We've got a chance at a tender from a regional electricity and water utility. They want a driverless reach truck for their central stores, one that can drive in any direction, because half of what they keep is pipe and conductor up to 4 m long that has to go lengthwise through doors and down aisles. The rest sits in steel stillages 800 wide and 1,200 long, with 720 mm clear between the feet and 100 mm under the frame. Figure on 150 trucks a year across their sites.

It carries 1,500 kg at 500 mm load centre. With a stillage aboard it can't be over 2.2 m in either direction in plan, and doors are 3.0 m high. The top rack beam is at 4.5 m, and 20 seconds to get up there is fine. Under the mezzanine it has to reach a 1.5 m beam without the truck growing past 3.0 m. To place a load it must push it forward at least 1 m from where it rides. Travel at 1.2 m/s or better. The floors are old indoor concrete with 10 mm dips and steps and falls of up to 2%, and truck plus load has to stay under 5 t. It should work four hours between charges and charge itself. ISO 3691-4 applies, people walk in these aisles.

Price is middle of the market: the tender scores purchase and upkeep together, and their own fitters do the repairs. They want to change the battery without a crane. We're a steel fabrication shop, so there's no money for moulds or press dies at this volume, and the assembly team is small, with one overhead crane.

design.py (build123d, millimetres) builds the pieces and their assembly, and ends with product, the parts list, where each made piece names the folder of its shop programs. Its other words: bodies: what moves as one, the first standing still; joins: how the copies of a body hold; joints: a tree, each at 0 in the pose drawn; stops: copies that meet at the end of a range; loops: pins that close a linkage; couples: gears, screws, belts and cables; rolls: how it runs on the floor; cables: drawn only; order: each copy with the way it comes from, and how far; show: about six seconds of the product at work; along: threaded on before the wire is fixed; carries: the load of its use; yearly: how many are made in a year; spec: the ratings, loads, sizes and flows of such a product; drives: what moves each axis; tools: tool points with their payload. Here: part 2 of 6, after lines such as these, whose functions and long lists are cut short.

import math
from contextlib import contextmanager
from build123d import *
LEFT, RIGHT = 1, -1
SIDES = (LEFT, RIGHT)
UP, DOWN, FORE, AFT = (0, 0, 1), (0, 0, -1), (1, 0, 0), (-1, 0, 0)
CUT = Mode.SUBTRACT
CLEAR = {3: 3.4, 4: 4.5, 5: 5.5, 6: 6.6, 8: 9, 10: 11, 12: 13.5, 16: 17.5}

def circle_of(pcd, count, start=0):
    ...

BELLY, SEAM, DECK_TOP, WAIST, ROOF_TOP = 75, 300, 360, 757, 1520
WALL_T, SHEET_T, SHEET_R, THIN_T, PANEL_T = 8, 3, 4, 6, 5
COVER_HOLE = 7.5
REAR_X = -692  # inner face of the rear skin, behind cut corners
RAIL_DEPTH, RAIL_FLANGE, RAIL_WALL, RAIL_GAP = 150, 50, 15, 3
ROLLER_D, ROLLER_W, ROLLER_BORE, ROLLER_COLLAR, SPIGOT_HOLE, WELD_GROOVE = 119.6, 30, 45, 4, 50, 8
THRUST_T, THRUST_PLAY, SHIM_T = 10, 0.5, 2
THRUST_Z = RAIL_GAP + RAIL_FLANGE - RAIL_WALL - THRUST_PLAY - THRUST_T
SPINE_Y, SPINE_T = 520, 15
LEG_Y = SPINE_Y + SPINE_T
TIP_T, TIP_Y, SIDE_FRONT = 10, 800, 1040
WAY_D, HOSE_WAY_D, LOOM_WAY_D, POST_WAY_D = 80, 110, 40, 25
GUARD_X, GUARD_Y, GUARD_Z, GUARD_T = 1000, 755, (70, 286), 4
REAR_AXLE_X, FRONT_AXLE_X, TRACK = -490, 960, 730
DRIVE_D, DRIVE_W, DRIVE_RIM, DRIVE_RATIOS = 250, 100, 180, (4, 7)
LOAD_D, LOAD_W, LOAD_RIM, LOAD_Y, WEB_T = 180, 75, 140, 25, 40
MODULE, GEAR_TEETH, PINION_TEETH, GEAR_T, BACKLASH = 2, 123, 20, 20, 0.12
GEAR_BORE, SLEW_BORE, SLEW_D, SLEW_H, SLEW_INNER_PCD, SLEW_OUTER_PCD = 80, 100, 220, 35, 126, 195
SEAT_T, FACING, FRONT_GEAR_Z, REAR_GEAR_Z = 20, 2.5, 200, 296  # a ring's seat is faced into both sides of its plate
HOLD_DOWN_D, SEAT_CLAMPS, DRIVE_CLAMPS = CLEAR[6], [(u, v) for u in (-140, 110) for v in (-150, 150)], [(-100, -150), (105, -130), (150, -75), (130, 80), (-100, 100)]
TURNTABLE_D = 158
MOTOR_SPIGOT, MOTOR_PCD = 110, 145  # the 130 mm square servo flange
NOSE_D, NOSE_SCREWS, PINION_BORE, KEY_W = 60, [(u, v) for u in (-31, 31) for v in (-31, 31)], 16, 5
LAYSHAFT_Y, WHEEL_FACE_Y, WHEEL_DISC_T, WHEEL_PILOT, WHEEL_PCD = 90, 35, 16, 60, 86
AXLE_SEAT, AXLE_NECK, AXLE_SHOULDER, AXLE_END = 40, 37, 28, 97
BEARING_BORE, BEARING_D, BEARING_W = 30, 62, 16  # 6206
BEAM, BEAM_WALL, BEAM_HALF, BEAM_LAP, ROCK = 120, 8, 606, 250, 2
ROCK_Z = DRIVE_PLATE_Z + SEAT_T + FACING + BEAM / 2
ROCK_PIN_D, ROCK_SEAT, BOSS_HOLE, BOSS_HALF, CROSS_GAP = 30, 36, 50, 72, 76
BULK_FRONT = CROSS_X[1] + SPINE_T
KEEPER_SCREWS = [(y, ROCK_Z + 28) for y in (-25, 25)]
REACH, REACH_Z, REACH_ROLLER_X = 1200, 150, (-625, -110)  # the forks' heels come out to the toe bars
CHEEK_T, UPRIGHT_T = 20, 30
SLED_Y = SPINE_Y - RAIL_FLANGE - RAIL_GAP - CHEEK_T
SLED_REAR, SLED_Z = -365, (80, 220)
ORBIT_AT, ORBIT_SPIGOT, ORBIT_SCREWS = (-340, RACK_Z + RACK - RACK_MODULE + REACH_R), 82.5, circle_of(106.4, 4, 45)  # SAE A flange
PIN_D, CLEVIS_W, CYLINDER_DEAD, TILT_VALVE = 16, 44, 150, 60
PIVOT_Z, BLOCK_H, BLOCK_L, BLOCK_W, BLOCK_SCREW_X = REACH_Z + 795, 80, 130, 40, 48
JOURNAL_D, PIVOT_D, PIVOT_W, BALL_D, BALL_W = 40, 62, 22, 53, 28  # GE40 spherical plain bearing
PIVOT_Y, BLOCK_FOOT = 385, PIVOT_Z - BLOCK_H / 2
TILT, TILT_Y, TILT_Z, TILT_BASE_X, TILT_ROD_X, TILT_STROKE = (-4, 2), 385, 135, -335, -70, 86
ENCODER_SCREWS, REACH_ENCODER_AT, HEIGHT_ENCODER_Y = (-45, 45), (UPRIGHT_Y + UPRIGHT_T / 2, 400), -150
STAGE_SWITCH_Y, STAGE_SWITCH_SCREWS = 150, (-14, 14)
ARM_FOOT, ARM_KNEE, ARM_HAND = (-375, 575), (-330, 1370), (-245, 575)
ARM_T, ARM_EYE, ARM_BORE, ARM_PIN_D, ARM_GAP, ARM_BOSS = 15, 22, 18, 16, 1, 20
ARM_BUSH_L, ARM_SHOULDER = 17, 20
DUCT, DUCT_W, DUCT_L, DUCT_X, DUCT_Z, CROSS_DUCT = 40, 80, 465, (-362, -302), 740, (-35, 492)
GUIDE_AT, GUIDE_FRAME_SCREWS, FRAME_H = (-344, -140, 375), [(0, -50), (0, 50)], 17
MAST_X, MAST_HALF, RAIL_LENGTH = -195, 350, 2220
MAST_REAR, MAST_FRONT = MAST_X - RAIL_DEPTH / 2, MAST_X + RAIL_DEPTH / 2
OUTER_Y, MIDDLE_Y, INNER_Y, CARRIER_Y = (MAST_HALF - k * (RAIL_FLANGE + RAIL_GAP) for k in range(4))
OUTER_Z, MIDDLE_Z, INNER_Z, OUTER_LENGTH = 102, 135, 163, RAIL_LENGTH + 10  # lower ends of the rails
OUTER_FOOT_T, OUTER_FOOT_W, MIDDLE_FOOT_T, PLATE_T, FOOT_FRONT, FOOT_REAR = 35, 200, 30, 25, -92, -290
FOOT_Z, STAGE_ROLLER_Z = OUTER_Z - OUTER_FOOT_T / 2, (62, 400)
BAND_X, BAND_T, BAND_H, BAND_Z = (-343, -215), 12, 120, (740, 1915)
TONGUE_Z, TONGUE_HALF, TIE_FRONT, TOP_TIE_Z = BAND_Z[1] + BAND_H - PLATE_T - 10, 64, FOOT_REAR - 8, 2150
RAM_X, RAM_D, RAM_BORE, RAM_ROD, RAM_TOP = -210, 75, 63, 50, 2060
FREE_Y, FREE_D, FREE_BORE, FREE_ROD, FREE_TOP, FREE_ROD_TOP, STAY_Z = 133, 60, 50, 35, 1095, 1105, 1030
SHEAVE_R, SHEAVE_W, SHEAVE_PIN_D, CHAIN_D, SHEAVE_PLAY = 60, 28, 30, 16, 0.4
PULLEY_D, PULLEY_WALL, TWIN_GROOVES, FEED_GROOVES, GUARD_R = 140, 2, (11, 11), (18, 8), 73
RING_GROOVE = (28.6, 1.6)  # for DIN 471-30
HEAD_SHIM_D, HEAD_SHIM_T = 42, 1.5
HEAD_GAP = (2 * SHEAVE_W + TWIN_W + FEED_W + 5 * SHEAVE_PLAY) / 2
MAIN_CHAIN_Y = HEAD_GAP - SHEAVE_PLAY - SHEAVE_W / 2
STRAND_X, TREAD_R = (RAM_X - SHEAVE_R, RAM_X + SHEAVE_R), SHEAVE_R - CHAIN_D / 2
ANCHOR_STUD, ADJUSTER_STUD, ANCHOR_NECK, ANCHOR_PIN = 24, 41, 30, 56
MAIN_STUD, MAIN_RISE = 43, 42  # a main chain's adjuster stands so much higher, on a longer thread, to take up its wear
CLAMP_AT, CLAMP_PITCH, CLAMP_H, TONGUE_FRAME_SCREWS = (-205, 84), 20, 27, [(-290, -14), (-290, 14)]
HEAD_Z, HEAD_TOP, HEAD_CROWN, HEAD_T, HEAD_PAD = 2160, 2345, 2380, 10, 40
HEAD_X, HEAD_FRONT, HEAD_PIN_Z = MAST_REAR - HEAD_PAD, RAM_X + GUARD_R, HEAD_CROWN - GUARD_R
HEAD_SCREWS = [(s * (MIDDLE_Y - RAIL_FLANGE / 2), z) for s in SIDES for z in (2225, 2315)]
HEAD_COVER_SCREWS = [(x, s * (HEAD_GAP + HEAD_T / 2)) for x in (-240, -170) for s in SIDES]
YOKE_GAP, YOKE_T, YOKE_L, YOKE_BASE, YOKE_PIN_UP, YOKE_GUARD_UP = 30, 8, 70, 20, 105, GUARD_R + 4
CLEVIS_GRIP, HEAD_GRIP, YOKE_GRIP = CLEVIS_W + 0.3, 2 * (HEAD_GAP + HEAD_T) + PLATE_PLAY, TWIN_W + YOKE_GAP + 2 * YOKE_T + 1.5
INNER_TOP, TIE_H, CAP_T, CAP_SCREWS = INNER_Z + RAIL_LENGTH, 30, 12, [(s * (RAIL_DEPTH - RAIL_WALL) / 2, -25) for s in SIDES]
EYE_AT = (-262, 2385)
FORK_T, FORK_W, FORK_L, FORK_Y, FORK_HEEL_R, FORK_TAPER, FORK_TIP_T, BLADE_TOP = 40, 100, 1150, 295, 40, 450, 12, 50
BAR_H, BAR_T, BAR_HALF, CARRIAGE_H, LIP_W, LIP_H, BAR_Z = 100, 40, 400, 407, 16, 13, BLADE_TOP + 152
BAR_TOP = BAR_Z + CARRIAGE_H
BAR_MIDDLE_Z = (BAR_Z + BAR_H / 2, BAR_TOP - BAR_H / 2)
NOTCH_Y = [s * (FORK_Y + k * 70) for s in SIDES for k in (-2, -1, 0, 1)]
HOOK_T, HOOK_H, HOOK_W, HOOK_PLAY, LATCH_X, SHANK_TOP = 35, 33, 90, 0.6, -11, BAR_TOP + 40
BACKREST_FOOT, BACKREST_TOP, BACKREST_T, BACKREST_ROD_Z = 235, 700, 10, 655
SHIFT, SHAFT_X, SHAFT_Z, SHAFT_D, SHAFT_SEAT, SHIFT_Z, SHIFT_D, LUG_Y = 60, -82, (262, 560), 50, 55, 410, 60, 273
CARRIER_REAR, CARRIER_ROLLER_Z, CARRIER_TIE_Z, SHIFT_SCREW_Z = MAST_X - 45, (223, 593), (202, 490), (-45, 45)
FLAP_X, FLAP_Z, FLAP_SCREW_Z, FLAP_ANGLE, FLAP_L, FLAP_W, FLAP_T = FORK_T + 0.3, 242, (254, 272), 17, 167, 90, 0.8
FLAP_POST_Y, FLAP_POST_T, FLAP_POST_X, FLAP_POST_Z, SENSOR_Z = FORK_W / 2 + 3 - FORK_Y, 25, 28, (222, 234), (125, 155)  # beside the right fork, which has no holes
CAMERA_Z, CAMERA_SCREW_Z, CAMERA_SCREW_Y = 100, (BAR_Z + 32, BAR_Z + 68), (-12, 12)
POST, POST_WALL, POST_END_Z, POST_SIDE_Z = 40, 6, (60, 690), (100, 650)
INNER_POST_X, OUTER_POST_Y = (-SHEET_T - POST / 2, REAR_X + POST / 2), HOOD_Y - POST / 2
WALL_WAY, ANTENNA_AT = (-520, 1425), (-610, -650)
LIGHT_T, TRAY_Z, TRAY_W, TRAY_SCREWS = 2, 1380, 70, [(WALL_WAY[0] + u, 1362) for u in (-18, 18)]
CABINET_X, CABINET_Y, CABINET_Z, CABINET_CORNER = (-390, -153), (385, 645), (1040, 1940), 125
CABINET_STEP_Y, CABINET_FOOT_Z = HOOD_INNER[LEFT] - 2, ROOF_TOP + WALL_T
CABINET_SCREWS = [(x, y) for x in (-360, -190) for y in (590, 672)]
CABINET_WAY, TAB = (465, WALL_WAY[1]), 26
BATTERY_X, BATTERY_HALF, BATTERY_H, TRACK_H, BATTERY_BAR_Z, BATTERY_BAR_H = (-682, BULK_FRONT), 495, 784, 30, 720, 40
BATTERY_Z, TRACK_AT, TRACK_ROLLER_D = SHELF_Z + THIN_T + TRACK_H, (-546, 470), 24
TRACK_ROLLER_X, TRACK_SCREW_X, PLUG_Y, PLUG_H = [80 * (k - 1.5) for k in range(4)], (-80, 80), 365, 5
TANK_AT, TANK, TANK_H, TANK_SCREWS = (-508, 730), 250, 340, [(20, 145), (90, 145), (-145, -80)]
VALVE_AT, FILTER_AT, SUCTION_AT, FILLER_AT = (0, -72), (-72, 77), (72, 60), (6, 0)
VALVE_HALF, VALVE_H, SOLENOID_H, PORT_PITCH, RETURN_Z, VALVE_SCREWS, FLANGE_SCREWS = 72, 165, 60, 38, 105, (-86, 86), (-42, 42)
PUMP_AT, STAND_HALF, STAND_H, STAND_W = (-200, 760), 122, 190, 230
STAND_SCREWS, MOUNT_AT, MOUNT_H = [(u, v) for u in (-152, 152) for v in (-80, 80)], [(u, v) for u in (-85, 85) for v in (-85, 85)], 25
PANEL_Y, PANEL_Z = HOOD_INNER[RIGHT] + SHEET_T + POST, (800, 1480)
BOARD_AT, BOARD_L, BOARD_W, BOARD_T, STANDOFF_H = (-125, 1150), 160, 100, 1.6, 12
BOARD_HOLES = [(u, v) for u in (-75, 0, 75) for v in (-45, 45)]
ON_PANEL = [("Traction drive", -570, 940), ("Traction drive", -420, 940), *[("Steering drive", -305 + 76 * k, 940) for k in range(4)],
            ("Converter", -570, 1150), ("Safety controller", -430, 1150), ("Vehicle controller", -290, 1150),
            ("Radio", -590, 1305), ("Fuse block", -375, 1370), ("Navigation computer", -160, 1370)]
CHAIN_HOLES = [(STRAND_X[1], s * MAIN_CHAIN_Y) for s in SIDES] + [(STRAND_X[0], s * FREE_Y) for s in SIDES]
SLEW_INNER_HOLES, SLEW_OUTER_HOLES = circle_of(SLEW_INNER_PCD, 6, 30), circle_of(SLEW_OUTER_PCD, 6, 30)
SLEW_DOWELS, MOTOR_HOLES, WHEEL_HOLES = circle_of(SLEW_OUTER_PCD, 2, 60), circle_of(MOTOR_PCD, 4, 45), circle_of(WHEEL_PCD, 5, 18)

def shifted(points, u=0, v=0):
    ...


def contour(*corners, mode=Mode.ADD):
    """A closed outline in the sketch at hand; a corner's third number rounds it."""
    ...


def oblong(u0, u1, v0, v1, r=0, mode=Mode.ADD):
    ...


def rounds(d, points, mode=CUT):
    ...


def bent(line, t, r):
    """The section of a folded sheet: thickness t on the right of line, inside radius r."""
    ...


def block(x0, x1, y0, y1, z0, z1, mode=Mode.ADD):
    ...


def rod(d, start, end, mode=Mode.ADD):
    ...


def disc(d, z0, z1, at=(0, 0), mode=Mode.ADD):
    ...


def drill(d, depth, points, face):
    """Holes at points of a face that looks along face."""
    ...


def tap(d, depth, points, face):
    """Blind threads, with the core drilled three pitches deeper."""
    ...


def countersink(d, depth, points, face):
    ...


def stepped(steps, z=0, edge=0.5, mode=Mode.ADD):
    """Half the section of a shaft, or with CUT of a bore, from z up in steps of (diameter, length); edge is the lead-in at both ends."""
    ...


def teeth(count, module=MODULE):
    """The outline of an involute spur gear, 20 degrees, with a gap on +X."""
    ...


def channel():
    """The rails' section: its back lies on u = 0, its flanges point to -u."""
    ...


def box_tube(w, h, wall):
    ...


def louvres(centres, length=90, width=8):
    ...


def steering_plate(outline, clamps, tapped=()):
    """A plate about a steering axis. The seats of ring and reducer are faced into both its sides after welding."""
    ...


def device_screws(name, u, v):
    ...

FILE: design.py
def make_cabinet_side():
    y, low, high = CABINET_Y[0] + SHEET_T, CABINET_Z[0] + SHEET_T, CABINET_Z[1] - SHEET_T
    with BuildPart() as p:
        with BuildSketch(Plane.YZ.offset(CABINET_X[0])):
            bent([(y, high), (y, low), (CABINET_STEP_Y, low)], SHEET_T, SHEET_R)
        extrude(amount=CABINET_X[1] - CABINET_X[0])
        with BuildSketch(Plane.XY.offset(low)):  # air inlet
            louvres([(sum(CABINET_X) / 2, 415 + 20 * k) for k in range(6)], 160)
        extrude(amount=-SHEET_T, mode=CUT)
    return p.part


def make_cabinet_top():
    y, z, corner = CABINET_Y[1] - SHEET_T, CABINET_Z[1] - SHEET_T, CABINET_CORNER - SHEET_T * (2 - math.sqrt(2))
    with BuildPart() as p:
        with BuildSketch(Plane.YZ.offset(CABINET_X[0])):
            bent([(y, CABINET_FOOT_Z), (y, z - corner), (y - corner, z), (CABINET_Y[0], z)], SHEET_T, SHEET_R)
        extrude(amount=CABINET_X[1] - CABINET_X[0])
    return p.part


def make_cabinet_foot():
    with BuildPart() as p:
        with BuildSketch():
            oblong(CABINET_X[0] - PANEL_T, CABINET_X[1] + SHEET_T, CABINET_STEP_Y, 692)
            rounds(CLEAR[8], CABINET_SCREWS)
        extrude(amount=WALL_T / 2, both=True)
    return p.part


def make_door_tab():
    with BuildPart() as p:
        with BuildSketch(Plane.YZ):
            Rectangle(TAB, TAB)
            rounds(6, [(0, 0)])
        extrude(amount=THIN_T / 2, both=True)
    return p.part


# ---------------------------------------------------------------- rear axle, steering and wheels


def make_axle_beam():
    with BuildPart() as p:
        with BuildSketch(Plane.XZ):
            box_tube(BEAM, BEAM, BEAM_WALL)
        extrude(amount=BEAM_HALF, both=True)
        drill(BOSS_HOLE, BEAM, [(0, 0, 0)], FORE)
    return p.part


def make_beam_cap():
    with BuildPart() as p:
        with BuildSketch():
            RectangleRounded(BEAM - BEAM_WALL, BEAM - BEAM_WALL, 1.5 * BEAM_WALL)
        extrude(amount=THIN_T)
    return p.part


def make_axle_boss():
    with BuildPart() as p:
        with BuildSketch(Plane.XZ):
            stepped([(BOSS_HOLE - 0.25, 2 * BOSS_HALF)], -BOSS_HALF, 1)
            stepped([(ROCK_SEAT, 42), (32, 2 * BOSS_HALF - 84), (ROCK_SEAT, 42)], -BOSS_HALF, 1, CUT)
        revolve()
    return p.part


def bush(bore, seat, length, collar=0, flange=12):
    """A bought bush as it sits in its seat; a collar lies below z = 0."""
    with BuildPart() as p:
        with BuildSketch(Plane.XZ):
            stepped([(seat + flange, collar), (seat + 0.04, length)] if collar else [(seat + 0.04, length)], -collar, 0.3)
            stepped([(bore + 0.06, length + collar)], -collar, 0.3, CUT)
        revolve()
    return p.part


def make_rock_bush():
    return bush(ROCK_PIN_D, ROCK_SEAT, 40, CROSS_GAP - BOSS_HALF - 0.5)


def make_rock_pin():  # z = 0 is the rear cross plate's outer face
    with BuildPart() as p:
        with BuildSketch(Plane.XZ):
            d = ROCK_PIN_D - 0.08
            stepped([(d, 2 * (CROSS_GAP + SPINE_T) + 3), (22, THIN_T + 0.3), (d, 8)], -2 * (CROSS_GAP + SPINE_T) - 3.1, 1)
        revolve()
    return p.part


def make_pin_keeper():
    with BuildPart() as p:
        with BuildSketch(Plane.YZ):
            oblong(-42, 42, ROCK_Z + 11.3, ROCK_Z + 42, 4)
            rounds(CLEAR[8], KEEPER_SCREWS)
        extrude(amount=THIN_T / 2, both=True)
    return p.part


def make_drive_plate():  # its tongue lies under the beam
    end, half, root = BEAM_HALF - BEAM_LAP - TRACK, BEAM / 2 + 4, LEG_Y + 8 - TRACK
    return steering_plate([(-half, end, 10), (half, end, 10), (half, root), (110, root, 15), (200, -70, 20), (200, 70, 20), (110, 125, 20), (-125, 125, 20), (-125, root, 15), (-half, root)],
                          DRIVE_CLAMPS, MOTOR_HOLES)


def make_axle_gusset():  # about the beam's lower edge at its end
    with BuildPart() as p:
        with BuildSketch(Plane.YZ):
            contour((-56, 0), (26, 0), (26, 10), (-6, BEAM - 20), (-56, BEAM - 20))
        extrude(amount=BAND_T / 2, both=True)
    return p.part


def make_steering_gear():  # hardened teeth, brushed with open-gear grease at each service
    with BuildPart() as p:
        with BuildSketch():
            teeth(GEAR_TEETH)
            rounds(GEAR_BORE + 10, [(0, 0)])
        extrude(amount=GEAR_T)
        with BuildSketch(Plane.XZ):  # hub, with the pilot for the slewing ring
            stepped([(SLEW_BORE - 0.06, GEAR_T + 3)])
            stepped([(GEAR_BORE, GEAR_T + 3)], mode=CUT)
        revolve()
        drill(CLEAR[10], GEAR_T, [(*h, GEAR_T) for h in SLEW_INNER_HOLES], UP)
    return p.part


def make_steering_pinion():
    with BuildPart() as p:
        with BuildSketch():
            teeth(PINION_TEETH)
            rounds(PINION_BORE, [(0, 0)])
            oblong(0, PINION_BORE / 2 + 2.3, -KEY_W / 2, KEY_W / 2, mode=CUT)  # DIN 6885 keyway
        extrude(amount=GEAR_T)
    return p.part


def end_washer(d, screw, t):
    with BuildPart() as p:
        with BuildSketch():
            Circle(d / 2)
            rounds(CLEAR[screw], [(0, 0)])
        extrude(amount=t)
    return p.part


def make_pinion_washer():
    return end_washer(26, 6, SHEET_T)


def make_axle_washer():
    return end_washer(38, 10, GUARD_T)


def make_shaft_washer():
    return end_washer(62, 10, GUARD_T)


def make_load_axle():
    with BuildPart() as p:
        with BuildSketch(Plane.XZ):
            journal, neck = (BEARING_BORE + 0.01, AXLE_END - 0.5 - AXLE_SHOULDER), (AXLE_NECK, AXLE_SHOULDER - WEB_T / 2)
            stepped([journal, neck, (AXLE_SEAT + 0.08, WEB_T), neck, journal], 0.5 - AXLE_END, 1)
        revolve()
        for s in SIDES:
            tap(10, 22, [(0, 0, s * (AXLE_END - 0.5))], (0, 0, s))
    return p.part


def make_bearing_spacer():
    length = AXLE_END - AXLE_SHOULDER - 2 * BEARING_W
    with BuildPart() as p:
        with BuildSketch(Plane.XZ):
            stepped([(AXLE_NECK, length)])
            stepped([(BEARING_BORE + 0.3, length)], mode=CUT)
        revolve()
    return p.part


def make_wheel_web():  # about the axle
    with BuildPart() as p:
        with BuildSketch(Plane.XY.offset(-40)):
            Rectangle(100, WEB_T)
        extrude(amount=40 + FRONT_GEAR_Z - SPINE_T - LOAD_D / 2)
        drill(AXLE_SEAT, WEB_T, [(0, 0, 0)], (0, 1, 0))
    return p.part


def make_turntable():  # z = 0 is the face under the gear
    with BuildPart() as p:
        with BuildSketch(Plane.XZ):
            stepped([(TURNTABLE_D, SPINE_T), (GEAR_BORE - 0.06, 5)], -SPINE_T, 0.3)
        revolve()
        drill(10, SPINE_T, [(*h, 0) for h in SLEW_INNER_HOLES], UP)
    return p.part


# ---------------------------------------------------------------- reach carriage


def welded_spigot():
    """The end of a stub in its plate: round the neck lies the groove for the weld, which is dressed flush."""
    return [(SPIGOT_HOLE - 2 * WELD_GROOVE, WELD_GROOVE), (SPIGOT_HOLE - 0.15, RAIL_WALL - WELD_GROOVE)]


def make_roller_pin():  # z = 0 is the face of the plate that carries it
    with BuildPart() as p:
        with BuildSketch(Plane.XZ):
            stepped([*welded_spigot(), (62, ROLLER_COLLAR), (ROLLER_BORE + 0.02, THRUST_Z - SHIM_T - ROLLER_COLLAR)], -RAIL_WALL, 1)
        revolve()
    return p.part


def make_thrust_pad():  # it stands out of a roller's hub, and takes side loads on the rail's web
    with BuildPart() as p:
        with BuildSketch(Plane.XZ):
            stepped([(ROLLER_BORE + 0.08, THRUST_T)], THRUST_Z, 1)
        revolve()
    return p.part


def make_carriage_side():
    (low, high), (rear, front), (x, z) = SLED_Z, REACH_ROLLER_X, ORBIT_AT
    with BuildPart() as p:
        with BuildSketch(Plane.XZ):
            contour((rear - 45, low, 20), (front + 40, low, 20), (front + 40, high - 40), (front, high), (x + 51, high, 10), (x + 51, z + 53, 12),
                    (x - 51, z + 53, 12), (x - 51, high, 6), (rear - 45, high, 20))
            rounds(SPIGOT_HOLE, [(u, REACH_Z) for u in REACH_ROLLER_X])
            rounds(ORBIT_SPIGOT, [ORBIT_AT])
            rounds(10, shifted(ORBIT_SCREWS, x, z))
        extrude(amount=CHEEK_T / 2, both=True)
    return p.part


def make_upright():
    top, rear = BLOCK_FOOT - PLATE_T, MAST_X - BLOCK_L / 2
    with BuildPart() as p:
        with BuildSketch(Plane.XZ):
            contour((SLED_REAR, SLED_Z[0]), (-82, SLED_Z[0]), (-82, SLED_Z[1], 40), (MAST_X + BLOCK_L / 2, top), (rear, top), (rear - 8, SLED_Z[1], 20), (SLED_REAR, SLED_Z[1]))
        extrude(amount=UPRIGHT_T / 2, both=True)
    return p.part


def make_pivot_seat():
    with BuildPart() as p:
        with BuildSketch():
            oblong(MAST_X - BLOCK_L / 2 - 5, MAST_X + BLOCK_L / 2 + 5, PIVOT_Y - BLOCK_W / 2, SLED_Y + 8, 6)
            rounds(16, [(MAST_X + s * BLOCK_SCREW_X, PIVOT_Y) for s in SIDES])
        extrude(amount=PLATE_T / 2, both=True)
    return p.part


def make_carriage_beam():
    with BuildPart() as p:
        with BuildSketch(Plane.YZ):
            oblong(-SLED_Y, SLED_Y, *SLED_Z)
        extrude(amount=CHEEK_T / 2, both=True)
    return p.part


def make_hose_guide():
    x, _, z = GUIDE_AT
    with BuildPart() as p:
        with BuildSketch(Plane.XZ):
            contour((SLED_REAR, SLED_Z[1] - 60), (x + 10, SLED_Z[1] - 60, 10), (x + 24, ORBIT_AT[1]), (x + 24, z + 68, 10), (x - 30, z + 68, 10), (x - 30, SLED_Z[1]), (SLED_REAR, SLED_Z[1]))
            oblong(x - 17, x + 18, z - 36, z + 36, 6, CUT)
            oblong(x - 4, x + 16, ORBIT_AT[1] - 26, ORBIT_AT[1] + 26, 8, CUT)
            rounds(5, shifted(GUIDE_FRAME_SCREWS, x, z))
        extrude(amount=WALL_T / 2, both=True)
    return p.part


def make_hose_duct():
    with BuildPart() as p:
        with BuildSketch():
            box_tube(DUCT, DUCT_W, LIGHT_T)
        extrude(amount=DUCT_L / 2, both=True)
    return p.part


def make_duct_mouth():  # it keeps the lines off the duct's cut edge
    with BuildPart() as p:
        with BuildSketch():
            RectangleRounded(DUCT, DUCT_W, 2 * LIGHT_T)
        extrude(amount=3)
        with BuildSketch():
            RectangleRounded(DUCT - 2 * LIGHT_T, DUCT_W - 2 * LIGHT_T, LIGHT_T)
        extrude(amount=-10)
        with BuildSketch(Plane.XY.offset(3)):
            RectangleRounded(DUCT - 2 * LIGHT_T - 2, DUCT_W - 2 * LIGHT_T - 2, LIGHT_T)
        extrude(amount=-13, mode=CUT)
        fillet(p.faces().sort_by(Axis.Z)[-1].inner_wires()[0].edges(), 1.5)
    return p.part


def arm_link(foot, x, knee_hole):
    """A link from its foot to the knee, along the duct at x."""
    (foot_x, foot_z), (knee_x, knee_z), eye, half = foot, ARM_KNEE, ARM_EYE, DUCT / 2
    edge = lambda s: [(foot_x + s * eye, foot_z - eye, eye - 1), (foot_x + s * eye, foot_z + eye), (x + s * half, DUCT_Z), (x + s * half, DUCT_Z + DUCT_L + 5),
                      (knee_x + s * eye, knee_z - eye), (knee_x + s * eye, knee_z + eye, eye - 1)]
    with BuildPart() as p:
        with BuildSketch(Plane.XZ):
            contour(*edge(1), *edge(-1)[::-1])
            rounds(ARM_BORE, [foot])
            rounds(knee_hole, [ARM_KNEE])
        extrude(amount=ARM_T / 2, both=True)
    return p.part


def make_rear_arm():
    return arm_link(ARM_FOOT, DUCT_X[0], 12)


def make_front_arm():
    return arm_link(ARM_HAND, DUCT_X[1], ARM_BORE)


def make_arm_boss():
    with BuildPart() as p:
        with BuildSketch():
            Circle(15)
            rounds(12, [(0, 0)])
        extrude(amount=ARM_BOSS)
    return p.part


def make_pivot_block():  # about the pivot; the bearing's shoulder lies toward +Y
    with BuildPart() as p:
        Box(BLOCK_L, BLOCK_W, BLOCK_H)
        drill(PIVOT_D - 7, BLOCK_W, [(0, 0, 0)], (0, 1, 0))
        rod(PIVOT_D - 0.02, (0, -BLOCK_W / 2, 0), (0, PIVOT_W / 2, 0), CUT)
        drill(CLEAR[16], BLOCK_H, [(s * BLOCK_SCREW_X, 0, 0) for s in SIDES], UP)
    return p.part


def pin(d, grip, groove, width):
    """A headed pin with a groove for its clip: z = 0 is under the head."""
    with BuildPart() as p:
        with BuildSketch(Plane.XZ):
            stepped([(d + 5, 3), (d - 0.08, grip), (groove, width), (d - 0.08, 2.5)], -3)
        revolve()
    return p.part


def make_clevis_pin():
    return pin(PIN_D, CLEVIS_GRIP, 12, 1.5)  # for DIN 6799-12


def make_head_pin():
    return pin(SHEAVE_PIN_D, HEAD_GRIP, *RING_GROOVE)


def make_yoke_pin():
    return pin(SHEAVE_PIN_D, YOKE_GRIP, *RING_GROOVE)


# ---------------------------------------------------------------- mast


def mast_rail(length, holes, tapped=()):
    """A rail about the middle of its back, from its lower end."""
    with BuildPart() as p:
        with BuildSketch(Plane.XY.rotated((0, 0, 90))):
            channel()
        extrude(amount=length)
        drill(SPIGOT_HOLE, RAIL_WALL, [(0, 0, z) for z in holes], (0, 1, 0))
        if tapped:
            tap(8, 16, [(*h, length) for h in tapped], UP)
    return p.part


def make_outer_rail():
    return mast_rail(OUTER_LENGTH, [PIVOT_Z - OUTER_Z])


def make_stage_rail():
    return mast_rail(RAIL_LENGTH, STAGE_ROLLER_Z, CAP_SCREWS)


def make_trunnion():
    with BuildPart() as p:
        with BuildSketch(Plane.XZ):
            stepped([*welded_spigot(), (70, 10), (46, PIVOT_Y - BALL_W / 2 - OUTER_Y - 10.2), (JOURNAL_D - 0.04, BALL_W + 2)], -RAIL_WALL, 1)
        revolve()
    return p.part


def make_outer_foot():
    with BuildPart() as p:
        with BuildSketch():
            oblong(FOOT_FRONT - OUTER_FOOT_W, FOOT_FRONT, -OUTER_Y - 4, OUTER_Y + 4)
        extrude(amount=OUTER_FOOT_T / 2, both=True)
        countersink(12, OUTER_FOOT_T, [(RAM_X, 0, -OUTER_FOOT_T / 2)], DOWN)
        tap(5, 12, [(FOOT_FRONT, HEIGHT_ENCODER_Y + v, 0) for v in ENCODER_SCREWS] + [(FOOT_FRONT, STAGE_SWITCH_Y + v, 0) for v in STAGE_SWITCH_SCREWS], FORE)
    return p.part


def make_mast_band():
    (rear, front), y = BAND_X, OUTER_Y
    with BuildPart() as p:
        with BuildSketch():
            bent([(front, y), (rear, y), (rear, -y), (front, -y)], BAND_T, 20)
        extrude(amount=BAND_H)
    return p.part


def tongue(grow):
    """The outer stage's hold on the ram and the chains, or the notch that lets it pass."""
    rounds(RAM_D + 22 + 2 * grow, [(RAM_X, 0)], CUT if grow else Mode.ADD)
    half = TONGUE_HALF + grow
    contour((BAND_X[0], -half), (-245, -half), (RAM_X, -44 - grow), (RAM_X, 44 + grow), (-245, half), (BAND_X[0], half), mode=CUT if grow else Mode.ADD)


def make_chain_tie():
    y, inside = OUTER_Y, OUTER_Y - RAIL_FLANGE + 2
    with BuildPart() as p:
        with BuildSketch():
            contour((BAND_X[0], -y, 21), (MAST_REAR, -y), (MAST_REAR, -inside), (TIE_FRONT, -inside, 6), (TIE_FRONT, inside, 6), (MAST_REAR, inside), (MAST_REAR, y), (BAND_X[0], y, 21))
            tongue(0)
            rounds(RAM_D + 1, [(RAM_X, 0)])
            rounds(CLEAR[16], [(STRAND_X[0], s * MAIN_CHAIN_Y) for s in SIDES])
            oblong(STRAND_X[0] - 11, STRAND_X[0] + 10, -29, 29, 8, CUT)
        extrude(amount=PLATE_T / 2, both=True)
        tap(5, 10, [(*h, PLATE_T / 2) for h in TONGUE_FRAME_SCREWS], UP)
    return p.part


def make_top_tie():  # it shares the upper rollers' side load between the outer rails
    inside = OUTER_Y - RAIL_FLANGE + 2
    side = lambda s: [(TIE_FRONT, s * (inside - 52), 30), (MAST_REAR, s * inside), (MAST_REAR, s * OUTER_Y), (BAND_X[0], s * (inside - 6), 40)]
    with BuildPart() as p:
        with BuildSketch():
            contour(*side(LEFT), *side(RIGHT)[::-1])
        extrude(amount=PLATE_T / 2, both=True)
    return p.part


def make_lifting_eye():
    x, z = EYE_AT
    with BuildPart() as p:
        with BuildSketch(Plane.XZ):
            contour((MAST_REAR + 4, 2250), (MAST_X - 10, 2250), (MAST_X - 10, 2320, 20), (x + 38, z + 38, 34), (x - 38, z + 38, 34), (x - 38, z - 75, 20))
            rounds(46, [EYE_AT])
        extrude(amount=BAND_T / 2, both=True)
    return p.part


def make_tilt_packer():
    with BuildPart() as p:
        with BuildSketch(Plane.XZ):
            oblong(-215, -126, 172, 280, 8)
        extrude(amount=PLATE_T / 2, both=True)
    return p.part


def make_tilt_arm():
    x, z = TILT_ROD_X, TILT_Z
    with BuildPart() as p:
        with BuildSketch(Plane.XZ):
            contour((-205, 180), (x - 22, 165, 8), (x - 22, z - 22, 20), (x + 22, z - 22, 20), (x + 22, z + 28, 15), (-125, 215, 20), (-140, 270), (-205, 270))
            rounds(PIN_D, [(x, z)])
        extrude(amount=CHEEK_T / 2, both=True)
    return p.part


def make_middle_foot():
    with BuildPart() as p:
        with BuildSketch():
            oblong(MAST_REAR, FOOT_FRONT, -MIDDLE_Y, MIDDLE_Y, 4)
            tongue(3)
        extrude(amount=MIDDLE_FOOT_T / 2, both=True)
    return p.part


def make_head_pad():  # about its middle
    with BuildPart() as p:
        Box(HEAD_PAD, HEAD_PAD, 140)
        drill(12, HEAD_PAD, [(0, 0, z - sum(v for _, v in HEAD_SCREWS) / 4) for y, z in HEAD_SCREWS if y > 0], AFT)
    return p.part


def make_head_beam():
    with BuildPart() as p:
        with BuildSketch(Plane.YZ):
            oblong(-MIDDLE_Y, MIDDLE_Y, HEAD_Z + 35, HEAD_TOP, 10)
            rounds(CLEAR[12], HEAD_SCREWS)
        extrude(amount=CHEEK_T / 2, both=True)
    return p.part


def make_head_cheek():
    with BuildPart() as p:
        with BuildSketch(Plane.XZ):
            contour((HEAD_X, HEAD_Z + 35), (HEAD_X + 35, HEAD_Z), (HEAD_FRONT - 25, HEAD_Z), (HEAD_FRONT, HEAD_Z + 25), (HEAD_FRONT, HEAD_CROWN, 6),
                    (MAST_REAR + 6, HEAD_CROWN), (MAST_REAR + 6, HEAD_TOP, 6), (HEAD_X, HEAD_TOP))
            rounds(SHEAVE_PIN_D + 0.2, [(RAM_X, HEAD_PIN_Z)])
        extrude(amount=HEAD_T / 2, both=True)
        tap(5, 12, [(x, 0, HEAD_CROWN) for x, y in HEAD_COVER_SCREWS if y > 0], UP)
    return p.part


def make_ram_saddle():
    with BuildPart() as p:
        with BuildSketch():
            Rectangle(80, 2 * HEAD_GAP)
            rounds(CLEAR[12], [(0, 0)])
        extrude(amount=PLATE_T / 2, both=True)
    return p.part


def make_head_cover():
    with BuildPart() as p:
        with BuildSketch(Plane.XZ):
            bent([(HEAD_FRONT, HEAD_Z + 30), (HEAD_FRONT, HEAD_CROWN), (MAST_REAR + 6, HEAD_CROWN)], SHEET_T, SHEET_R)
        extrude(amount=HEAD_GAP + HEAD_T + 2, both=True)
        drill(CLEAR[5], SHEET_T, [(*h, HEAD_CROWN + SHEET_T) for h in HEAD_COVER_SCREWS], UP)
    return p.part


def make_inner_foot():
    with BuildPart() as p:
        with BuildSketch():
            oblong(FOOT_REAR, FOOT_FRONT, -INNER_Y, INNER_Y, 4)
            tongue(3)
            rounds(16, CHAIN_HOLES)
        extrude(amount=PLATE_T / 2, both=True)
        countersink(12, PLATE_T, [(RAM_X, s * FREE_Y, -PLATE_T / 2) for s in SIDES], DOWN)
        tap(6, 13, [(CLAMP_AT[0], s * CLAMP_AT[1], PLATE_T / 2) for s in SIDES], UP)
    return p.part


def make_ram_stay():  # it reaches round the carrier's side, and forks about the ram
    x, y = CARRIER_REAR - 7, CARRIER_Y - CHEEK_T - 5
    with BuildPart() as p:
        with BuildSketch():
            rounds(FREE_D + 24, [(RAM_X, FREE_Y)], Mode.ADD)
            oblong(x, RAM_X + FREE_D, FREE_Y + 22, y + FREE_D, mode=CUT)
            contour((RAM_X - 20, FREE_Y + 22), (x, y), (x, CARRIER_Y + RAIL_GAP), (MAST_REAR, CARRIER_Y + RAIL_GAP),
                    (MAST_REAR, INNER_Y), (FOOT_REAR, INNER_Y, 8), (FOOT_REAR, FREE_Y + 14, 8), (RAM_X - 48, FREE_Y + 14), (RAM_X - 40, FREE_Y - 8))
            rounds(FREE_D + 1, [(RAM_X, FREE_Y)])
        extrude(amount=BAND_T / 2, both=True)
    return p.part


def make_inner_tie():
    with BuildPart() as p:
        Box(CHEEK_T, 2 * INNER_Y, TIE_H)
    return p.part


def make_rail_cap():
    with BuildPart() as p:
        with BuildSketch():
            oblong(MAST_REAR - CHEEK_T, MAST_FRONT + 2, CARRIER_Y, OUTER_Y - 6, 10)
            rounds(CLEAR[8], shifted(CAP_SCREWS, MAST_X, INNER_Y))
        extrude(amount=CAP_T / 2, both=True)
    return p.part


def make_yoke_base():
    with BuildPart() as p:
        Box(YOKE_L, YOKE_GAP, YOKE_BASE)
        drill(CLEAR[12], YOKE_BASE, [(0, 0, 0)], UP)
    return p.part


def make_yoke_cheek():  # about the pin; its nose carries the screw that guards the chain
    half, top = YOKE_L / 2 + 6, YOKE_GUARD_UP + 13
    with BuildPart() as p:
        with BuildSketch(Plane.XZ):
            contour((-half, -YOKE_PIN_UP), (half, -YOKE_PIN_UP), (30, 10), (12, top, 11), (-12, top, 11), (-30, 10))
            rounds(SHEAVE_PIN_D + 0.2, [(0, 0)])
            rounds(8, [(0, YOKE_GUARD_UP)])
        extrude(amount=YOKE_T / 2, both=True)
    return p.part


def grooved_pulley(grooves):
    steps = [(PULLEY_D, PULLEY_WALL), *(step for w in grooves for step in ((2 * TREAD_R, w), (PULLEY_D, PULLEY_WALL)))]
    width = sum(w for _, w in steps)
    with BuildPart() as p:
        with BuildSketch(Plane.XZ):
            stepped(steps, -width / 2)
            stepped([(SHEAVE_PIN_D + 0.15, width)], -width / 2, 0.5, CUT)
        revolve()
    return p.part


def make_hose_pulley():
    return grooved_pulley(TWIN_GROOVES)


def make_feed_pulley():  # for the lift hose and the camera's cable
    return grooved_pulley(FEED_GROOVES)


# ---------------------------------------------------------------- carrier, fork frame and forks


def make_carrier_side():
    with BuildPart() as p:
        with BuildSketch(Plane.XZ):
            oblong(CARRIER_REAR, -BAR_T - RAIL_GAP, CARRIER_ROLLER_Z[0] - 40, CARRIER_ROLLER_Z[1] + 40, 20)
            rounds(SPIGOT_HOLE, [(MAST_X, z) for z in CARRIER_ROLLER_Z])
            rounds(SHAFT_SEAT, [(SHAFT_X, z) for z in SHAFT_Z])
            rounds(SHIFT_D + 1, [(SHAFT_X, SHIFT_Z)])
            rounds(8, [(SHAFT_X, SHIFT_Z + v) for v in SHIFT_SCREW_Z])
        extrude(amount=CHEEK_T / 2, both=True)
    return p.part


def make_anchor_plate():
    y, ear = CARRIER_Y - CHEEK_T, STRAND_X[1] - 18
    with BuildPart() as p:
        with BuildSketch():
            contour((-50, -y), (-50, y), (ear, y), (ear, FREE_Y - 22, 10), (-112, FREE_Y - 22, 10), (-112, 22 - FREE_Y, 10), (ear, 22 - FREE_Y, 10), (ear, -y))
            rounds(CLEAR[16], [(STRAND_X[1], s * FREE_Y) for s in SIDES])
        extrude(amount=CHEEK_T / 2, both=True)
    return p.part


def make_carrier_tie():
    with BuildPart() as p:
        Box(60, 2 * (CARRIER_Y - CHEEK_T), CHEEK_T)
    return p.part


def make_shift_bush():
    return bush(SHAFT_D + 0.06, SHAFT_SEAT, CHEEK_T)


def make_shift_shaft():
    half = LUG_Y + PLATE_T
    with BuildPart() as p:
        Cylinder(SHAFT_D / 2, 2 * half)
        for s in SIDES:
            tap(10, 22, [(0, 0, s * half)], (0, 0, s))
    return p.part


def make_frame_lug():
    with BuildPart() as p:
        with BuildSketch(Plane.XZ):
            contour((-BAR_T, BAR_Z + LIP_H + 3), (-BAR_T, BAR_TOP - 2), (MAST_FRONT + 4, BAR_TOP - 2, 34), (MAST_FRONT + 4, BAR_Z + LIP_H + 3, 34))
            rounds(SHAFT_D + 0.25, [(SHAFT_X, z) for z in SHAFT_Z])
            rounds(CLEAR[12] + 1, [(SHAFT_X, SHIFT_Z)])
        extrude(amount=PLATE_T / 2, both=True)
    return p.part

def fork_bar(notches):
    """An ISO 2328 class 2 bar about the middle of its front face, lip up."""
    with BuildPart() as p:
        block(-BAR_T, 0, -BAR_HALF, BAR_HALF, -BAR_H / 2, BAR_H / 2)
        block(-BAR_T, -LIP_W, -BAR_HALF, BAR_HALF, BAR_H / 2 - LIP_H, BAR_H / 2, CUT)
        for y in notches:
            block(-LIP_W, 0, y - 8, y + 8, BAR_H / 2 - LIP_H, BAR_H / 2, CUT)
        for s in SIDES:
            tap(10, 20, [(-BAR_T / 2, s * BAR_HALF, 0)], (0, s, 0))
        if not notches:
            tap(6, 14, [(0, 0, BAR_Z + BAR_H / 2 - z) for z in CAMERA_SCREW_Z] + [(0, -FLAP_POST_Y - FLAP_POST_T / 2, BAR_Z + BAR_H / 2 - z) for z in FLAP_POST_Z], FORE)
    return p.part


def make_upper_bar():
    return fork_bar(NOTCH_Y)


def make_lower_bar():
    return fork_bar([])


def make_backrest():
    top = BACKREST_TOP - BACKREST_T
    with BuildPart() as p:
        with BuildSketch(Plane.YZ.offset(-BAR_T - 5)):
            bent([(BAR_HALF, BACKREST_FOOT), (BAR_HALF, top), (-BAR_HALF, top), (-BAR_HALF, BACKREST_FOOT)], BACKREST_T, 15)
        extrude(amount=BAR_T + 10)
        for s in SIDES:
            countersink(10, BACKREST_T, [(-BAR_T / 2, s * (BAR_HALF + BACKREST_T), z) for z in BAR_MIDDLE_Z], (0, s, 0))
    return p.part


def make_backrest_rod():
    with BuildPart() as p:
        Cylinder(8, 2 * BAR_HALF)
    return p.part


def make_fork():  # bought: ISO 2328 class 2B, 40 x 100 x 1150, with its hooks; x = 0 is the shank's back
    heel, tip, throat = BLADE_TOP - FORK_T, FORK_T + FORK_L, -LIP_W - HOOK_PLAY
    with BuildPart() as p:
        with BuildSketch(Plane.XZ):
            bent([(FORK_T, SHANK_TOP), (FORK_T, BLADE_TOP), (tip, BLADE_TOP)], FORK_T, FORK_HEEL_R)
            contour((tip - FORK_TAPER, heel), (tip, heel), (tip, BLADE_TOP - FORK_TIP_T), mode=CUT)
        extrude(amount=FORK_W / 2, both=True)
        with BuildSketch(Plane.XZ):
            for z, s in ((BAR_TOP, 1), (BAR_Z - HOOK_PLAY, -1)):
                corners = [(0, z), (0, z + s * HOOK_H), (-HOOK_T, z + s * HOOK_H), (-HOOK_T, z - s * (LIP_H - 1)), (throat, z - s * (LIP_H - 1)), (throat, z)]
                contour(*corners[::s])
        extrude(amount=HOOK_W / 2, both=True)
        drill(20, HOOK_H, [(LATCH_X, 0, BAR_TOP + HOOK_H)], UP)
        drill(16, LIP_H, [(LATCH_X, 0, BAR_TOP)], UP)
    return p.part


def make_pallet_flap():  # a leaf that the pallet presses toward the switch; it ends above the heel, and can lie flat on the shank
    t, lean = FLAP_T, math.radians(FLAP_ANGLE)
    with BuildPart() as p:
        with BuildSketch(Plane.XZ):
            bent([(t, FLAP_SCREW_Z[1] + 10), (t, FLAP_Z), (t + FLAP_L * math.sin(lean), FLAP_Z - FLAP_L * math.cos(lean))], t, 4)
        extrude(amount=FLAP_W)
        drill(CLEAR[5], 2, [(0, -FLAP_POST_T / 2, z) for z in FLAP_SCREW_Z], FORE)
    return p.part


def make_flap_post():  # it holds the leaf level with the shank's face, and the switch 4 behind it
    top, low = FLAP_SCREW_Z[1] + 10, SENSOR_Z[0] - 12
    with BuildPart() as p:
        with BuildSketch(Plane.XZ):
            contour((0, low), (FLAP_POST_X, low), (FLAP_POST_X, FLAP_Z), (FLAP_X, FLAP_Z), (FLAP_X, top), (0, top))
        extrude(amount=FLAP_POST_T / 2, both=True)
        drill(CLEAR[6], FLAP_POST_X, [(FLAP_POST_X, 0, z) for z in FLAP_POST_Z], FORE)
        tap(5, 10, [(FLAP_X, 0, z) for z in FLAP_SCREW_Z], FORE)
        tap(4, 10, [(FLAP_POST_X, 0, z) for z in SENSOR_Z], FORE)
    return p.part


def make_camera_arm():
    with BuildPart() as p:
        with BuildSketch(Plane.YZ):
            oblong(-22, 22, CAMERA_Z - 22, 400, 8)
            rounds(CLEAR[6], [(0, z) for z in CAMERA_SCREW_Z])
            rounds(4, [(y, CAMERA_Z) for y in CAMERA_SCREW_Y])
        extrude(amount=THIN_T / 2, both=True)
    return p.part


# ---------------------------------------------------------------- tank, pump stand and control panel


def make_tank_shell():
    with BuildPart() as p:
        with BuildSketch():
            box_tube(TANK, TANK, 5)
        extrude(amount=TANK_H)
    return p.part


def make_tank_base():
    with BuildPart() as p:
        with BuildSketch():
            half, ear = TANK / 2 + 7, TANK / 2 + 35
            contour(*[(u, v, 12) for u, v in ((half, -half), (half, half), (108, ear), (2, ear), (-24, half), (-half, half), (-half, -30), (-ear, -58), (-ear, -104), (-half, -half))])
            rounds(CLEAR[8], TANK_SCREWS)
        extrude(amount=THIN_T)
    return p.part


def make_tank_lid():
    with BuildPart() as p:
        with BuildSketch():
            RectangleRounded(TANK + 14, TANK + 14, 14)
            rounds(56, [FILTER_AT, SUCTION_AT])
            rounds(24, [FILLER_AT])
            rounds(8, [(x + u, y) for x, y in (FILTER_AT, SUCTION_AT) for u in FLANGE_SCREWS] + [(VALVE_AT[0] + u, VALVE_AT[1]) for u in VALVE_SCREWS])
        extrude(amount=TIP_T)
    return p.part


def make_pump_stand():
    half, foot, top = STAND_HALF - WALL_T, STAND_HALF + 50, STAND_H - WALL_T
    with BuildPart() as p:
        with BuildSketch(Plane.XZ):
            bent([(foot, 0), (half, 0), (half, top), (-half, top), (-half, 0), (-foot, 0)], WALL_T, 10)
        extrude(amount=STAND_W / 2, both=True)
        with BuildSketch(Plane.YZ):
            contour((-70, 140, 15), (0, 35, 15), (70, 140, 15))
        extrude(amount=STAND_HALF, both=True, mode=CUT)
        drill(160, WALL_T, [(0, 0, STAND_H)], UP)
        drill(8, WALL_T, [(*h, STAND_H) for h in MOUNT_AT], UP)
        drill(CLEAR[8], WALL_T, [(*h, WALL_T) for h in STAND_SCREWS], UP)
    return p.part


def make_control_panel():
    with BuildPart() as p:
        with BuildSketch(Plane.XZ):
            oblong(REAR_X + 4, -SHEET_T - 4, *PANEL_Z, 8)
            rounds(COVER_HOLE, [(x, WAIST + z) for x in INNER_POST_X for z in POST_SIDE_Z])
            rounds(WAY_D, [WALL_WAY])
            rounds(5, [hole for device in ON_PANEL for hole in device_screws(*device)])
            rounds(3, shifted(BOARD_HOLES, *BOARD_AT))
        extrude(amount=PANEL_T / 2, both=True)
    return p.part


def make_valve_board():
    with BuildPart() as p:
        with BuildSketch():
            Rectangle(BOARD_L, BOARD_W)
            rounds(3.2, BOARD_HOLES)
        extrude(amount=BOARD_T)
    return p.part


# ---------------------------------------------------------------- standard parts

CAP_HEAD = {3: (5.5, 2.5), 4: (7, 3), 5: (8.5, 4), 6: (10, 5), 8: (13, 6), 10: (16, 8), 12: (18, 10), 16: (24, 14)}  # head, key
BUTTON_KEY = {3: 2, 4: 2.5, 5: 3, 6: 4, 8: 5, 10: 6, 12: 8}


def hexagon(flats, z0, z1, mode=Mode.ADD):
    add(Solid.extrude(Face(Wire.make_polygon([(*c, z0) for c in circle_of(flats / math.cos(math.pi / 6), 6)])), (0, 0, z1 - z0)), mode=mode)


def make_cap_screw(d, length):  # ISO 4762
    head, key = CAP_HEAD[d]
    with BuildPart() as p:
        with BuildSketch(Plane.XZ):
            stepped([(d, length), (head, d)], -length, 0.1 * d)
        revolve()
        hexagon(key, 0.45 * d, d, CUT)
    return p.part


def make_button_screw(d, length):  # ISO 7380
    r, high = 0.875 * d if d > 5 else 0.95 * d, 0.55 * d
    with BuildPart() as p:
        with BuildSketch(Plane.XZ):
            contour((0, -length), (0.4 * d, -length), (d / 2, 0.1 * d - length), (d / 2, 0), (r, 0), (r, 0.1 * d), (0.62 * d, high, 0.6 * d), (0, high))
        revolve()
        hexagon(BUTTON_KEY[d], 0.2 * d, high, CUT)
    return p.part


def make_flat_screw(d, length):  # ISO 10642
    with BuildPart() as p:
        with BuildSketch(Plane.XZ):
            contour((0, -length), (0.4 * d, -length), (d / 2, 0.1 * d - length), (d / 2, -0.62 * d), (1.12 * d, 0), (0, 0))
        revolve()
        hexagon(BUTTON_KEY[d], -0.4 * d, 0, CUT)
    return p.part


def make_hex_screw(d, length):  # ISO 4017
    with BuildPart() as p:
        with BuildSketch(Plane.XZ):
            stepped([(d, length + 1)], -length, 0.1 * d)
        revolve()
        hexagon(CAP_HEAD[d][0], 0, 0.66 * d)
    return p.part


def make_set_screw(d, length):  # ISO 4026
    with BuildPart() as p:
        with BuildSketch(Plane.XZ):
            stepped([(d, length)], -length, 0.15 * d)
        revolve()
        hexagon(d / 2, -0.5 * d, 0, CUT)
    return p.part


def make_arm_pin():  # ISO 7379; z = 0 is its shoulder
    grip = ARM_SHOULDER + 0.2
    with BuildPart() as p:
        with BuildSketch(Plane.XZ):
            stepped([(12, 18), (ARM_PIN_D - 0.03, grip), (24, 11)], -18, 1)
        revolve()
        hexagon(8, grip + 5, grip + 11, CUT)
    return p.part


def make_arm_bush():
    return bush(ARM_PIN_D, ARM_BORE, ARM_BUSH_L, ARM_GAP, 6)


def nut(d, flats, high):
    with BuildPart() as p:
        hexagon(flats, 0, high)
        disc(d, 0, high, mode=CUT)
    return p.part


def make_anchor_nut():  # ISO 4032
    return nut(16, 24, 14.8)


def make_lock_nut():  # ISO 4035
    return nut(16, 24, 8)


def make_panel_nut():
    return nut(22, 27, 6)


def make_board_spacer():
    with BuildPart() as p:
        hexagon(5.5, 0, STANDOFF_H)
        disc(3, -PANEL_T, 0)
        disc(3, STANDOFF_H - 8, STANDOFF_H, mode=CUT)
    return p.part


def make_pin_clip():  # DIN 6799-12
    groove, outside, t = 12, 23, 1.3
    with BuildPart() as p:
        disc(outside, 0, t)
        disc(groove, 0, t, mode=CUT)
        block(0, outside, -0.47 * groove, 0.47 * groove, 0, t, CUT)
    return p.part


def make_pin_ring():  # DIN 471-30
    return ring(RING_GROOVE[0], 35.6, 0, 1.5)


def make_head_shim():  # DIN 988
    return ring(SHEAVE_PIN_D, HEAD_SHIM_D, 0, HEAD_SHIM_T)


def ring(bore, outside, z0, z1):
    with BuildPart() as p:
        disc(outside, z0, z1)
        disc(bore, z0, z1, mode=CUT)
    return p.part


def make_bearing_inner():
    return ring(BEARING_BORE, 40.3, 0, BEARING_W)


def make_bearing_outer():
    return ring(40.4, BEARING_D, 0, BEARING_W)


def make_roller_shim():  # DIN 988
    return ring(32, ROLLER_BORE - 0.1, THRUST_Z - SHIM_T, THRUST_Z)


def make_roller_hub():
    with BuildPart() as p:
        with BuildSketch(Plane.XZ):
            stepped([(62, 5), (78, ROLLER_W - 11), (62, 5)], ROLLER_COLLAR, 0)
            stepped([(ROLLER_BORE, ROLLER_W - 1)], ROLLER_COLLAR, 1, CUT)
        revolve()
    return p.part


def make_roller_ring():
    with BuildPart() as p:
        with BuildSketch(Plane.XZ):
            stepped([(ROLLER_D, ROLLER_W)], ROLLER_COLLAR + 0.7, 1.5)
            stepped([(62.1, 4.2), (78.1, ROLLER_W - 10.8), (62.1, 6.6)], ROLLER_COLLAR + 0.7, 0, CUT)
        revolve()
    return p.part


def make_sheave_hub():
    with BuildPart() as p:
        with BuildSketch(Plane.XZ):
            stepped([(44, 6), (60, SHEAVE_W - 12), (44, 6)], -SHEAVE_W / 2, 0)
            stepped([(SHEAVE_PIN_D, SHEAVE_W)], -SHEAVE_W / 2, 1, CUT)
        revolve()
    return p.part


def make_chain_sheave():
    width, rim = SHEAVE_W - 1, 2 * SHEAVE_R + 6
    with BuildPart() as p:
        with BuildSketch(Plane.XZ):
            stepped([(rim, 2.5), (2 * TREAD_R, width - 5), (rim, 2.5)], -width / 2)
            stepped([(44.1, 5.4), (60.1, width - 10.8), (44.1, 5.4)], -width / 2, 0, CUT)
        revolve()
    return p.part


def make_pivot_ball():
    with BuildPart() as p:
        Sphere(BALL_D / 2)
        Cylinder(BALL_D, BALL_W, mode=Mode.INTERSECT)
        Cylinder(JOURNAL_D / 2, BALL_W, mode=CUT)
    return p.part


def make_pivot_bush():
    with BuildPart() as p:
        Cylinder(PIVOT_D / 2, PIVOT_W)
        Sphere(BALL_D / 2 + 0.04, mode=CUT)
    return p.part


def make_reach_buffer():
    with BuildPart() as p:
        disc(50, 0, SLED_REAR - CHEEK_T - BULK_FRONT)
        disc(8, -12, 0)
    return p.part


def make_battery_track():  # its high wall guides the battery's side
    wall = BATTERY_HALF + 2 - TRACK_AT[1]
    with BuildPart() as p:
        with BuildSketch(Plane.YZ):
            contour((-wall - 3, 0), (wall + 3, 0), (wall + 3, TRACK_H + 25), (wall, TRACK_H + 25), (wall, 3), (-wall, 3), (-wall, TRACK_H - 4), (-wall - 3, TRACK_H - 4))
        extrude(amount=142, both=True)
        for x in TRACK_ROLLER_X:
            rod(10, (x, -wall, TRACK_H - TRACK_ROLLER_D / 2), (x, wall, TRACK_H - TRACK_ROLLER_D / 2))
        drill(CLEAR[6], 3, [(x, 0, 3) for x in TRACK_SCREW_X], UP)
    return p.part


def make_battery_roller():
    half = BATTERY_HALF + 1.7 - TRACK_AT[1]
    return ring(10.1, TRACK_ROLLER_D, -half, half)


def tyre(d, bore, width):
    with BuildPart() as p:
        with BuildSketch(Plane.XZ):
            contour((bore / 2, -width / 2), (d / 2, -width / 2, 4), (d / 2, width / 2, 4), (bore / 2, width / 2))
        revolve()
    return p.part


def make_drive_hub():  # z runs along the axle, toward the gearbox
    with BuildPart() as p:
        with BuildSketch(Plane.XZ):
            stepped([(DRIVE_RIM, DRIVE_W)], -DRIVE_W / 2, 1)
            stepped([(DRIVE_RIM - 24, DRIVE_W / 2 + WHEEL_FACE_Y - WHEEL_DISC_T), (WHEEL_PILOT, WHEEL_DISC_T), (DRIVE_RIM - 24, DRIVE_W / 2 - WHEEL_FACE_Y)], -DRIVE_W / 2, 1, CUT)
        revolve()
        drill(CLEAR[12], WHEEL_DISC_T, [(*h, WHEEL_FACE_Y) for h in WHEEL_HOLES], UP)
    return p.part


def make_load_hub():  # z runs outward along the axle from the hub's inner face
    seat = AXLE_SHOULDER - LOAD_Y + BEARING_W
    with BuildPart() as p:
        with BuildSketch(Plane.XZ):
            stepped([(LOAD_RIM, LOAD_W)], 0, 1)
            stepped([(BEARING_D - 0.012, seat), (BEARING_D - 6, LOAD_W - 2 * seat - 0.2), (BEARING_D - 0.012, seat + 0.2)], 0, 1, CUT)  # M7 seats for 6206
        revolve()
    return p.part


def make_drive_tyre():
    return tyre(DRIVE_D, DRIVE_RIM, DRIVE_W)


def make_load_tyre():
    return tyre(LOAD_D, LOAD_RIM, LOAD_W)


def make_chain_anchor():  # z = 0 is the face that it stands on
    with BuildPart() as p:
        disc(16, -ANCHOR_STUD, ANCHOR_NECK)
        block(-10, 10, -11, 11, ANCHOR_NECK, ANCHOR_PIN + 10)
        block(-10, 10, -8.2, 8.2, ANCHOR_PIN - 12, ANCHOR_PIN + 10, CUT)
        rod(6, (0, -11, ANCHOR_PIN), (0, 11, ANCHOR_PIN))
    return p.part


def make_chain_adjuster():
    with BuildPart() as p:
        add(make_chain_anchor())
        disc(16, -ADJUSTER_STUD, -ANCHOR_STUD)
    return p.part


def make_main_adjuster():
    with BuildPart() as p:
        add(Pos(0, 0, MAIN_RISE) * make_chain_anchor())
        disc(16, -MAIN_STUD, MAIN_RISE - ANCHOR_STUD)
    return p.part


def make_fork_latch():  # ISO 4028 M20 x 50: its dog point passes the thread and stands in the bar's notch, and its shoulder bears on the lip
    with BuildPart() as p:
        disc(20, -HOOK_H, 40 - HOOK_H)
        disc(15, -HOOK_H - 10, -HOOK_H)
        hexagon(10, 30 - HOOK_H, 40 - HOOK_H, CUT)
    return p.part


# ---------------------------------------------------------------- bought drives


def make_slewing_inner():
    with BuildPart() as p:
        with BuildSketch(Plane.XZ):
            contour((SLEW_BORE / 2, 0), (80, 0), (80, 11), (86, 17), (80, 23), (80, SLEW_H - 5), (SLEW_BORE / 2, SLEW_H - 5))
        revolve()
        drill(CLEAR[10], SLEW_H, [(*h, 0) for h in SLEW_INNER_HOLES], UP)
        drill(17.5, 11, [(*h, SLEW_H - 5) for h in SLEW_INNER_HOLES], UP)
    return p.part


def make_slewing_outer():
    with BuildPart() as p:
        with BuildSketch(Plane.XZ):
            contour((80.1, 5), (SLEW_D / 2, 5), (SLEW_D / 2, SLEW_H), (80.1, SLEW_H), (80.1, 23), (86.1, 17), (80.1, 11))
        revolve()
        drill(10, 22, [(*h, SLEW_H) for h in SLEW_OUTER_HOLES], UP)
        for dowel in SLEW_DOWELS:
            disc(11.95, SLEW_H, SLEW_H + 10, dowel)
    return p.part


AXLE_Z, STAGE_Z = DRIVE_D / 2, (260, 274)
INPUT_R = LAYSHAFT_Y / (1 + DRIVE_RATIOS[0])
CROWN_R = 70
BEVEL_R = CROWN_R / DRIVE_RATIOS[1]
TAPER_Y, CASE_Y = (LAYSHAFT_Y - 35, LAYSHAFT_Y + 19), (DRIVE_W / 2 + 4, LAYSHAFT_Y + 27)


def make_gearbox_case():  # about the steering axis, from the floor
    y, wheel = LAYSHAFT_Y, LAYSHAFT_Y - INPUT_R
    with BuildPart() as p:
        disc(160, DRIVE_D + 3, REAR_GEAR_Z)
        disc(2 * wheel + 14, DRIVE_D + 3, REAR_GEAR_Z - 13, (0, y))
        disc(GEAR_BORE - 0.06, REAR_GEAR_Z, REAR_GEAR_Z + 5)
        block(-48, 48, CASE_Y[0], CASE_Y[1] + 10, AXLE_Z, DRIVE_D + 4)
        rod(2 * CROWN_R + 20, (0, CASE_Y[0], AXLE_Z), (0, CASE_Y[1], AXLE_Z))
        rod(100, (0, CASE_Y[1], AXLE_Z), (0, CASE_Y[1] + 16, AXLE_Z))
        for d, at in ((2 * wheel + 3, (0, y)), (2 * INPUT_R + 3, (0, 0))):
            disc(d, STAGE_Z[0] - 0.3, STAGE_Z[1] + 0.3, at, CUT)
        disc(30.1, STAGE_Z[1], REAR_GEAR_Z + 5, mode=CUT)
        disc(2 * BEVEL_R + 0.1, AXLE_Z + CROWN_R, STAGE_Z[0], (0, y), CUT)
        rod(2 * CROWN_R + 6, (0, TAPER_Y[0] + 15, AXLE_Z), (0, TAPER_Y[1], AXLE_Z), CUT)
        rod(75, (0, TAPER_Y[0], AXLE_Z), (0, TAPER_Y[1] + 15, AXLE_Z), CUT)
        rod(45.2, (0, 40, AXLE_Z), (0, 60, AXLE_Z), CUT)
        drill(10, 15, [(*h, REAR_GEAR_Z) for h in SLEW_INNER_HOLES], UP)
    return p.part


def make_gearbox_input():
    with BuildPart() as p:
        disc(2 * INPUT_R - 0.2, *STAGE_Z)
        disc(30, STAGE_Z[1], 345)
        disc(22.04, 312, 345, mode=CUT)
        block(0, 13.4, -3, 3, 312, 345, CUT)
    return p.part


def make_gearbox_layshaft():
    with BuildPart() as p:
        disc(2 * (LAYSHAFT_Y - INPUT_R) - 0.2, *STAGE_Z, (0, LAYSHAFT_Y))
        disc(2 * BEVEL_R, AXLE_Z + CROWN_R - 20, STAGE_Z[0], (0, LAYSHAFT_Y))
    return p.part


def make_gearbox_output():  # z runs along the axle
    with BuildPart() as p:
        with BuildSketch(Plane.XZ):
            crown = LAYSHAFT_Y - BEVEL_R - 0.2 - (TAPER_Y[0] + 15.5)
            stepped([(WHEEL_PILOT - 0.06, 12), (112, 17), (45, TAPER_Y[0] + 15.5 - WHEEL_FACE_Y - 17), (2 * CROWN_R, crown), (45, 43)], WHEEL_FACE_Y - 12)
        revolve()
        drill(12, 17, [(*h, WHEEL_FACE_Y) for h in WHEEL_HOLES], DOWN)
    return p.part


def make_taper_bearing():
    return ring(45.1, 75, 0, 15)


MOTOR_H, BRAKE_H = 225, 55


def make_traction_stator():  # z = 0 is the flange
    with BuildPart() as p:
        with BuildSketch():
            RectangleRounded(130, 130, 10)
            rounds(CLEAR[8], MOTOR_HOLES)
        extrude(amount=14)
        disc(MOTOR_SPIGOT - 0.06, -4, 0)
        disc(122, 14, MOTOR_H)
        with Locations((0, 0, MOTOR_H - 30)), PolarLocations(61, 12):
            Box(6, 5, 56)
        block(-22, 22, -76, -50, 120, 160)
        disc(72, 30, MOTOR_H - 30, mode=CUT)
        disc(52, 15, MOTOR_H - 15, mode=CUT)
        disc(25.4, -4, MOTOR_H, mode=CUT)
    return p.part


def make_traction_rotor():
    with BuildPart() as p:
        with BuildSketch(Plane.XZ):
            stepped([(22, 52), (25, 35), (70, MOTOR_H - 62), (25, 31), (20, BRAKE_H + 12)], -56)
        revolve()
        block(0, 13.2, -3, 3, -52, -28)
    return p.part


def make_motor_bearing():
    return ring(25.1, 52, 0, 15)
